**Background**

Flow cytometers block when clumps of cells reach them. Laboratories need a sterile, single-use strainer cap that fits the 12 × 75 mm round-bottom tube they load into the instrument. The user pipettes a cell suspension into the cap, and single cells run through into the tube. Sales are put at 2 million caps a year.

**Goals**

- Strainer openings of 20 ± 3 µm.
- Take 0.45 ml in one filling.
- Let a 200 or 1000 µl pipette tip touch down on the strainer, which must bear 3 N.
- Drain without air in the tube holding the liquid back.
- Stay on the tube while straining, against a pull of 3 N.
- Afterwards, for carrying, let no liquid out between cap and tube. The strainer itself may stay open.
- If the user must do something between straining and carrying, it must be felt and must not happen by accident.
- Fit, close and remove by hand with no more than 30 N on any tube below.

**Constraints**

- Tubes are rigid clear polystyrene, 12.0 to 12.4 mm outside, plain or with a collar at the mouth. The commonest has a 12.0 mm body and a 12.2 mm collar, 5 mm long with a 0.4 mm ramp below it.
- Tube bores run from 10.5 to 10.9 mm, commonly 10.75. Mouth edges are broken by 0.2 mm.
- A hard thumb can press with 45 N.
- Rack pitch limits the cap to 18 mm across; the pouch of 25 limits it to 16 mm high.
- Sterile to 10⁻⁶, treated in the sealed pouch.
- 0 to 70 °C; water, buffer and a wipe of 70% ethanol.
- No glue or metal touching the sample.
- Red, the code for this opening size, and clear enough to show the liquid.
- Cost aim: 0.08 euro each, packed and sterile.

---

**Air decides the layout**

I start with the liquid. A full cap has perhaps 9 mm of water over the strainer, a head of 0.9 mbar. If the cap seals a 5 ml tube, the trapped air reaches that pressure after 5 ml × 0.9/1000, about 5 µl of filtrate. The air cannot bubble back either: a wet 20 µm opening holds about 4 × 0.072/0.00002 = 14 kPa, or 140 mbar. So the tube must breathe while it strains, yet the joint must be tight when it is carried.

A permanent groove past the seal breathes but leaks. A single sealed position does the reverse. I therefore use two depths on the tube: a raised, vented one for straining and a home position for carrying.

For the strainer, the simple choice is a flat mesh across the tube's mouth with a shallow cup above it. The filtrate then leaves level with the tube's edge, at the very seam I want dry, and I still need a plug inside the bore to seal. I hang a well into the tube instead. Its wall carries the plug and the vent features, and its outlet sits about 5 mm below the tube's edge when vented and 8.8 mm when closed.

**The well and its mesh**

The well's end is 9.2 mm across, so it enters even a 10.5 mm bore with 0.65 mm a side. Inside, the well narrows from 9.45 mm near the top to a 7.0 mm opening, over 9.1 mm of depth. The three tapers hold 119 + 202 + 222 mm³, or 0.54 ml to the brim. There are no bars across the opening, so a tip reaches the mesh freely.

The mesh is plain-woven nylon monofilament, 0.06 mm thick, bought as ribbon and die-cut to 8.6 mm. That leaves 0.8 mm of edge to bury all round the opening. A snap-in ring would mean a second moulding and an assembly step, 2 million times a year. Heat sealing is doubtful because polyethylene does not fuse to nylon. I mould the body round the disc, so that the melt runs through the weave and locks it, with no glue. This choice serves the cost aim most. Three ears on a 9.3 mm circle centre the disc in the mould; they show at the well's outer face, which is inside the tube in use. Under the buried edge lies 0.35 mm of plastic.

**One soft material for body, spring and seal**

The tubes vary by 0.4 mm both outside and in the bore, and polystyrene does not give. The cap must. I choose LDPE, at about 200 MPa. Polypropylene is over six times stiffer, and a press of some 24 N would become about 150 N. LDPE is also cheap, takes a translucent red, and bears water and an ethanol wipe. It would deform in an autoclave, so the sealed pouches are sterilised by electron beam.

**Holding on to 12.0 and 12.4 mm tubes**

A continuous ring inside the skirt would have to stretch by 0.3 mm a side on a 12.4 mm tube. On a mean radius of 7.0 mm that is 4.3% strain, about 8.6 MPa, close to LDPE's yield, and the ring would close the air path. I use six rounded lugs with crests on an 11.8 mm circle. They bite 0.1 to 0.3 mm a side, and the skirt bends between them towards a hexagon. Six outer grip ribs stand midway between the lugs, which leaves the wall behind each lug free to bend. The skirt is 0.64 mm thick just above the rim and 1.0 mm at the top.

The height now adds up. The top ring takes 0.7 mm, the travel between positions 3.85, the collar with its ramp 5.4, and the lugs and mouth below it 4.05: 14 mm in all. In the vented position the lug crests thus sit just under the collar. A tube meets the lugs before it reaches the well's end, 4.5 mm inside the rim, so it is centred first.

The bore tapers from 13.6 mm to 12.6 mm, which still clears a 12.4 mm tube by 0.1 mm a side; the lugs' tails clear it by about 0.05 mm at their tightest. With wall and ribs outside that, the rim comes to 16 mm.

**A stop that gives way, then a seal**

Four short vent ribs on the outside of the well reach 11.1 mm across. Their ledges, sloped 40° to the axis, catch the tube's inner edge at a depth of about 9.5 mm. On a 10.75 mm bore they overlap by 0.175 mm a side, enough to stop a light push and to cam inward under a firm one. Between them the air has π(5.375² − 5.03²) × 300/360, about 9 mm². It passes over the tube's edge and down between the lugs. The open area of the mesh is only about 14% of 38 mm², or 5.4 mm².

The ribs stand on a long cone that leads up to a bead 10.95 mm across. They fade out below the bead, so the sealing line is unbroken. The squeeze in the common bore is 0.2 mm on the diameter, a hoop strain of about 2%. The wall next to the bead is 0.6 mm and acts as its spring. A larger bead would seal wide bores better, but a 10.5 mm bore already squeezes this one by 0.45 mm. The tube's edge stops on the top ring after the bead has sealed.

**Getting it off the steel**

At 2 million a year, 16 cavities and 15 s a cycle need about 520 machine hours, so injection moulding is the clear choice. The parting lies on the back of the rim. One side forms the skirt's outside, the grip ribs and the inside of the well; the other forms the rim and the slot for the tube, with the lugs, vent ribs and bead as undercuts. I keep these shallow and ramped so that they strip: about 0.4 mm a side at the lugs and 0.25 mm at the vent ribs. The skirt can spread and the well can shrink inward once the other half has gone. Two pins pinch the mesh round its opening while the melt fills.

The order is: cut the disc, set it on the core's pin, close, inject, strip, inspect by camera, pouch, irradiate. The user adds the tube.

**Check against the brief**

Hand forces here are estimates until caps are tried on tubes.

- Openings 20 ± 3 µm: set by the bought cloth; to be tested optically.
- 0.45 ml: met, 0.54 ml to the brim.
- Pipette tips: access met, with a 7.0 mm opening for a tip's end of under 2 mm; 3 N on the mesh to be tested.
- Draining: the air path is met at the vented stop, with about 6.4 mm² left on a 10.5 mm bore. A dry mesh may need slight pipette pressure to start; to be tested.
- 3 N hold while straining: to be tested; I expect 4 N on a plain 12.0 mm tube.
- Tight joint: to be tested. At a 10.9 mm bore only 0.05 mm of squeeze remains, and at 0 °C the plug's greater shrinkage takes about 0.03 mm of that, so it may not seal. Before release this cap needs a larger bead, with the hand forces worked out again; that is possible only if a second cap takes the narrow bores, as below. The model still has the 10.95 mm bead.
- Felt, not accidental: missed at one corner. On the common tube about 10 N fits the cap and 24 N closes it. With a 12.4 mm collar and a bore over 10.8 mm, the snap can carry the cap past its ledges. Before release the lugs need a smaller circle on a softer skirt, so that this snap falls from about 15 to 10 N while the grip at 12.0 mm stays. They must then be tried on a 10.9 mm bore, where the ledges catch only 0.1 mm a side.
- 30 N by hand: missed on narrow bores; at 10.5 mm I expect about 44 N to close and 35 N to open. The common tube needs about 24 and 18 N, but a 12.4 mm body with the same bore adds some 8 N of lug friction and just misses too. A straight pull from closed may bring the cap right off, so easing it back to vented wants a twist. The softer lugs should bring the 12.4 mm body to 24 + 4 = 28 N, too near the limit to count as met untried. Narrow bores need a second cap with a slimmer plug, which the buyer must agree to before release. Neither change is in the model yet: it still has the lugs on their 11.8 mm circle and the stiffer skirt, and it lacks the second cap.
- 45 N thumb: to be tested. The well's 0.6 mm wall sees 45/18.9 = 2.4 MPa on average, more above each vent rib, and until the cap is home the 0.7 mm top ring also bends between thumb and well. The thinnest tube edge, 0.15 mm of flat, bears on the ring at 45/5.4 = 8.3 MPa and may mark it. The ring's bending must be worked out before release, and the ring thickened if it yields.
- Size: met, 16 mm across and 14 mm high against limits of 18 and 16 mm.
- Sterility: to be tested by dose.
- 0 to 70 °C: LDPE softens near 90 °C; the seal after warm storage is to be tested.
- Water, buffer and ethanol: LDPE and nylon bear brief contact unstressed, but strained LDPE can crack in alcohol or detergent. To be tested closed on a 10.5 mm bore, where the bead is strained by about 4%; if it cracks, the cap needs a more crack-resistant grade.
- No glue or metal: met.
- Red, showing the liquid: the colour is met; how well the liquid shows through both skirt and well is to be tested.
- 0.08 euro: not costed; cloth, moulding, packing and irradiation must be priced before release. One moulding, no assembly after it and 0.73 g in all serve it.

The bore follows no standard, so I would measure the customers' tubes before cutting steel.

design.py (build123d, millimetres) builds the pieces and their assembly, and ends with product, the parts list, where each made piece names the folder of its shop programs. Its other words: bodies: what moves as one, the first standing still; joins: how the copies of a body hold; joints: a tree, each at 0 in the pose drawn; holds_by: the pair that keeps a setting, or hand, or load; stops: copies that meet at the end of a range; order: each copy with the way it comes from, and how far; show: about six seconds of the product at work; stands: false if it is held, hung or bolted down; comes_out: pulls right out; tube: a soft hose that may be pinched shut; prop: only held or worked on; yearly: how many are made in a year; spec: the ratings, loads, sizes and flows of such a product; turn: leaves its place by turning.

FILE: design.py
from math import radians, tan

from build123d import *


# The tube, sold apart and here a prop; 12x75 standard, 12 to 12.4 across, plain or with a collar
TUBE_D, TUBE_L = 12.0, 75.0
TUBE_BORE = 10.75  # has no standard; the cap is made for bores of 10.5 to 10.9
COLLAR_D, COLLAR_L, COLLAR_RAMP, TUBE_CHAMFER = 12.2, 5.0, 0.4, 0.2  # in the middle of the 12x75 range

# Skirt; z runs from the face of the rim to the top of the cap
HEIGHT, WALL, DRAFT = 14.0, 0.7, 1.0
RIM_D, RIM_H = 16.0, 1.0
SKIRT_D, SKIRT_DRAFT = 14.8, 0.5
SKIRT_BORE, TOP_BORE = 13.6, 12.6  # the wall is thinnest at the mouth, where it is the lugs' spring
CEILING = HEIGHT - WALL  # stop for the tube's edge
LEAD_IN, RIM_CHAMFER, TOP_R, ROOT_R = 0.5, 0.15, 0.3, 0.2

# Grip ribs, from the rim to a bevel under the top
RIBS, RIB_D, RIB_W, RIB_R = 6, RIM_D - 0.05, 0.9, 0.25
RIB_TOP, RIB_BEVEL, RIB_DRAFT = 12.6, 35, 0.6

# Lugs, midway between the ribs: they grip the thinnest 12x75 tube, and snap under a collar where there is one
LUG_CIRCLE, LUG_W, LUG_H, LUG_CATCH, LUG_BLEND = TUBE_D - 0.2, 1.1, 0.85, 0.35, 2.5
LUG_START, CREST_FROM, CREST_TO, CATCH_TO = 1.2, 2.8, 3.8, 5.4
TAIL_D = TOP_BORE + 0.05  # a lug's tail fades out higher up the skirt, so that it strips off the core

# Well; it holds 0.54 ml to the brim
WELL_END, WELL_END_D, ORIFICE_D, ORIFICE_DRAFT = 4.5, 9.2, 7.0, 5
KNEE_D, KNEE_Z = 9.9, 7.5
WELL_BORE, BORE_FROM, KNEE_BORE = 9.4, 10.8, 8.3

# Plug: a long cone up to a bead that seals in the 12x75 tube's bore; the thin wall behind it is its spring
SQUEEZE, PLUG_WALL = 0.2, 0.6  # the squeeze is on the diameter
BEAD_D, BEAD_FROM, BEAD_TO, BEAD_R = TUBE_BORE + SQUEEZE, 11.5, 12.0, 0.4
CONE_Z, CONE_BLEND, WAIST_D, WAIST_Z = 9.0, 4.0, WELL_BORE + 2 * PLUG_WALL, 12.5

# Vent ribs on the cone: their ledges stop the raised cap, and air leaves between them, over the tube's edge and past the lugs
VENTS, VENT_D, VENT_ARC, VENT_CREST, LEDGE_Z, LEDGE_ANGLE = 4, 11.1, 15, 0.2, 9.5, 40

MESH_D, MESH_T = 8.6, 0.06  # its edge is buried in the well's floor
MESH_Z = WELL_END + 0.35  # the plastic runs through the weave and skins it over
EARS, EAR_CIRCLE, EAR_W = 3, WELL_END_D + 0.1, 1.2  # they centre the disc in the mould's pocket for the well's end

AXIS_Z, APART = RIM_D / 2, 60.0
CLOSED = APART + CEILING
VENTED = APART + LEDGE_Z - 0.05  # the tube's edge meets the ledges


def drafted(d, rise, angle=DRAFT):
    """Radius of a face of diameter d that has leaned inward over rise."""
    return d / 2 - rise * tan(radians(angle))


def corners(sketch, z):
    """The corners of an upright section at height z, from the axis outward."""
    return sketch.vertices().filter_by(lambda v: abs(v.Y - z) < 1e-6).sort_by(Axis.X)


def grip_rib():
    with BuildPart() as rib:
        for rise in (0, HEIGHT - RIM_H):
            with BuildSketch(Plane.XY.offset(RIM_H + rise)), Locations((drafted(RIB_D, rise, RIB_DRAFT), 0)):
                RectangleRounded((RIB_D - SKIRT_D + WALL) / 2, 2 * drafted(RIB_W, rise, RIB_DRAFT), RIB_R, align=(Align.MAX, Align.CENTER))
        loft(ruled=True)
        tip = drafted(RIB_D, RIB_TOP - RIM_H, RIB_DRAFT)
        split(bisect_by=Plane((tip, 0, RIB_TOP), z_dir=(1, 0, tan(radians(RIB_BEVEL)))), keep=Keep.BOTTOM)
    return rib.part


def snap_lug():
    """An oval bar, half sunk in the skirt: lead-in, crest, catch and a long tail."""
    crest = LUG_CIRCLE / 2
    back = [(SKIRT_BORE / 2, LUG_START), (crest, CREST_FROM), (crest, CREST_TO), (crest + LUG_CATCH, CATCH_TO), (TAIL_D / 2, CEILING)]
    with BuildPart() as lug:
        with BuildLine(Plane.XZ) as path:
            FilletPolyline([(r + LUG_H, z) for r, z in back], radius=LUG_BLEND)
        with BuildSketch(Plane(path.line @ 0, (0, 1, 0), path.line % 0)):
            Ellipse(LUG_W / 2, LUG_H)
        sweep(path=path.line)
        split(bisect_by=Plane.YZ.offset(SKIRT_BORE / 2), keep=Keep.BOTTOM)
    return lug.part


def vent_rib():
    """A straight ledge for the tube's edge, a short crest, and a tail that runs out in the cone, clear of the sealing line."""
    crest, root = VENT_D / 2, (KNEE_D - PLUG_WALL / 2) / 2
    foot = LEDGE_Z - (crest - root) / tan(radians(LEDGE_ANGLE))
    with BuildPart() as rib:
        with BuildSketch(Plane.XZ.rotated((0, 0, -VENT_ARC / 2))):
            Polygon((root, foot), (crest, LEDGE_Z), (crest, LEDGE_Z + VENT_CREST), (root, WAIST_Z), align=None)
        revolve(axis=Axis.Z, revolution_arc=VENT_ARC)
    return rib.part


def make_mesh():
    with BuildPart() as mesh:
        with BuildSketch():
            Circle(MESH_D / 2)
            with PolarLocations(0, EARS):
                Rectangle(EAR_CIRCLE / 2, EAR_W, align=(Align.MIN, Align.CENTER))
        extrude(amount=MESH_T)
    return mesh.part


def make_cap():
    """Its origin is the mesh's seat, which so stays in place when the mould is scaled up for shrinkage."""
    rib, lug, vent, mesh, rim = grip_rib(), snap_lug(), vent_rib(), make_mesh(), (0, 0, -MESH_Z)
    with BuildPart() as cap:
        with BuildSketch(Plane.XZ.shift_origin(rim)) as section:
            with BuildLine():
                plug = FilletPolyline((WELL_END_D / 2, WELL_END), (KNEE_D / 2, KNEE_Z), (drafted(KNEE_D, KNEE_Z - CONE_Z), CONE_Z),
                                      (BEAD_D / 2, BEAD_FROM), (BEAD_D / 2, BEAD_TO), (WAIST_D / 2, WAIST_Z),
                                      (drafted(WAIST_D, WAIST_Z - CEILING), CEILING), radius=3 * [CONE_BLEND] + 2 * [BEAD_R])
                Polyline(plug @ 1, (TOP_BORE / 2, CEILING), (SKIRT_BORE / 2, 0),  # slot for the tube
                         (drafted(RIM_D, RIM_H), 0), (RIM_D / 2, RIM_H), (SKIRT_D / 2, RIM_H),  # rim
                         (drafted(SKIRT_D, HEIGHT - RIM_H, SKIRT_DRAFT), HEIGHT),  # skirt
                         (drafted(WELL_BORE, WAIST_Z - HEIGHT), HEIGHT), (drafted(WELL_BORE, WAIST_Z - BORE_FROM), BORE_FROM),  # inside of the well
                         (KNEE_BORE / 2, KNEE_Z), (ORIFICE_D / 2, MESH_Z + MESH_T), (ORIFICE_D / 2, MESH_Z),
                         (drafted(ORIFICE_D, WELL_END - MESH_Z, ORIFICE_DRAFT), WELL_END), plug @ 0)  # its opening and land
            make_face()
            fillet(corners(section, HEIGHT), TOP_R)
            fillet(corners(section, CEILING) + corners(section, RIM_H)[:1], ROOT_R)
            chamfer(corners(section, 0)[0], LEAD_IN)
            chamfer(corners(section, 0)[-1], RIM_CHAMFER)
        revolve(axis=Axis.Z)
        with Locations(rim):
            with PolarLocations(0, RIBS):
                add(rib)
            with PolarLocations(0, RIBS, start_angle=180 / RIBS):
                add(lug)
            with PolarLocations(0, VENTS):
                add(vent)
        add(mesh, mode=Mode.SUBTRACT)
    return cap.part


def make_tube():
    """The round-bottom 5 ml tube, with its mouth at z = 0; its draft is left off"""
    r, bore, centre = TUBE_D / 2, TUBE_BORE / 2, TUBE_D / 2 - TUBE_L
    with BuildPart() as tube:
        with BuildSketch(Plane.XZ) as section:
            with BuildLine():
                outside = CenterArc((0, centre), r, -90, 90)
                inside = CenterArc((0, centre), bore, -90, 90)
                Polyline(outside @ 1, (r, -COLLAR_L - COLLAR_RAMP), (COLLAR_D / 2, -COLLAR_L), (COLLAR_D / 2, 0), (bore, 0), inside @ 1)
                Line(inside @ 0, outside @ 0)
            make_face()
            chamfer(corners(section, 0), TUBE_CHAMFER)
        revolve(axis=Axis.Z)
    return tube.part


if __name__ == "__main__":
    on_side = Location((0, 0, AXIS_Z), (-90, 0, 0))
    assembly = Compound(children=[
        on_side * Pos(0, 0, MESH_Z) * make_cap(),  # Cap-1
        on_side * Pos(0, 0, MESH_Z) * make_mesh(),  # Filter mesh-1
        on_side * Pos(0, 0, -APART) * make_tube(),  # Tube-1
    ])

ON_TUBE, PUSH = ["Cap-1", "Tube-1"], [0, -1, 0]
SKIRT_SIDE = [0, HEIGHT / 2, AXIS_Z + drafted(SKIRT_D, HEIGHT / 2 - RIM_H, SKIRT_DRAFT)]
TOP_RING = [0, HEIGHT, AXIS_Z + TUBE_D / 2]
MESH_TOP = [0, MESH_Z + MESH_T, AXIS_Z]
# Force in N against the depth of the tube's edge in the cap, at a friction of 0.2; the lugs rub on the tube's body with 4 N
SNAP = [(0, 0), (2.4, 0), (3.4, 10), (4.4, 8), (8, 8), (9.1, 2), (VENTED - APART, 3)]  # the collar passes the lugs
PLUG = [(VENTED - APART, 3), (9.7, 24), (9.9, 9), (11.1, 9), (12, 20), (12.4, 18), (CEILING, 18)]  # ledges, then bead
UNPLUG = [(CEILING, 18), (12.3, 18), (11.5, 9), (9.9, 8), (9.7, 0), (VENTED - APART, 4)]
UNSNAP = [(VENTED - APART, 4), (8.8, 10), (8, 8), (4.4, 8), (3.1, 0), (0, 0)]


def act(name, at, forces):
    curve = [[APART + depth, newtons] for depth, newtons in forces]
    return {"act": name, "joint": "push.slide", "from": curve[0][0], "to": curve[-1][0], "grip": "Cap-1", "at": at,
            "hold": "Tube-1", "by": [ON_TUBE], "curve": curve, "source": "worked"}


product = {
    "name": "Strainer cap, 20 µm, for 12 x 75 mm tubes",
    "yearly": 2000000,
    "pieces": {
        "Cap": {"folder": "cap", "material": "LDPE", "finish": "translucent #ee5c62 plastic"},
        "Filter mesh": {"folder": "mesh", "material": "fabric", "finish": "white fabric"},  # undyed nylon weave
        "Tube": {"bought": "round-bottom tube 12 x 75, 5 ml", "material": "PS medical", "finish": "clear", "grams": 2.1, "prop": True}},
    "bodies": {"tube": ["Tube-1"], "cap": ["Cap-1", "Filter mesh-1"]},
    "joins": [["Cap-1", "Filter mesh-1", "overmould"]],
    # Off the tube the cap is free in the hand; on it, lugs or bead hold it and it turns without end
    "joints": [{"name": "push", "type": "turn-slide", "on": "tube", "moves": "cap", "at": [0, 0, AXIS_Z], "axis": PUSH,
                "range": {"slide": [0, CLOSED], "turn": [-180, 180]}, "comes_out": True, "holds_by": ON_TUBE}],
    "stops": [{"joint": "push.slide", "at": CLOSED, "between": ON_TUBE}],
    "order": [{"put": ["Filter mesh-1"]},
              {"put": ["Cap-1"], "from": [0, 1, 0], "travel": HEIGHT},  # it is moulded round the disc, not slid on
              {"put": ["Tube-1"], "from": [0, -1, 0], "travel": HEIGHT}],  # the user brings the tube; the cap is sold alone
    "show": [{"move": {"push.slide": APART}, "seconds": 1.2}, {"move": {"push.slide": VENTED}, "seconds": 1.2},
             {"move": {"push.slide": CLOSED}, "seconds": 1}, {"move": {"push.slide": VENTED, "push.turn": 30}, "seconds": 1},
             {"move": {"push.slide": 0, "push.turn": 0}, "seconds": 1.6}],
    "stands": False,  # used upright, on a tube in a hand or a rack
    "spec": {
        "size": [RIM_D, HEIGHT, RIM_D], "grams": 0.73,  # the cap with its mesh, without the tube
        "mates": [["Cap-1", "tube 12 x 75 mouth"], ["Tube-1", "12x75"]],
        "wetted": ["Cap-1", "Filter mesh-1", "Tube-1"], "meets": ["water", "ethanol"], "range_c": [0, 70],
        # The bore is the mesh's free diameter, of which about 14% is open; the head of a full well drives it
        "flows": [{"of": "water", "bar": 0.001, "in": [0, CEILING, AXIS_Z], "out": [0, WELL_END / 2, AXIS_Z], "bore": ORIFICE_D}],
        "loads": [{"on": "Cap-1", "newtons": 45, "way": PUSH, "at": TOP_RING},
                  {"on": "Filter mesh-1", "newtons": 3, "way": PUSH, "at": MESH_TOP}],
        "acts": [
            act("slip on to the vented position", SKIRT_SIDE, SNAP),
            {"act": "set the pipette tip on the mesh and dispense", "mate": "tip 1000", "from": 0, "to": 9.5, "grip": "Filter mesh-1",
             "at": MESH_TOP, "hold": "Tube-1", "by": ["Filter mesh-1", "back pressure"],  # the hand holds the pipette, whose tip pushes here
             "curve": [[0, 0], [HEIGHT - MESH_Z, 0], [9.5, 0.8]], "source": "estimated"},
            act("push cap", TOP_RING, PLUG),
            act("ease back to the vented position", SKIRT_SIDE, UNPLUG),
            act("pull off", SKIRT_SIDE, UNSNAP)]},
}
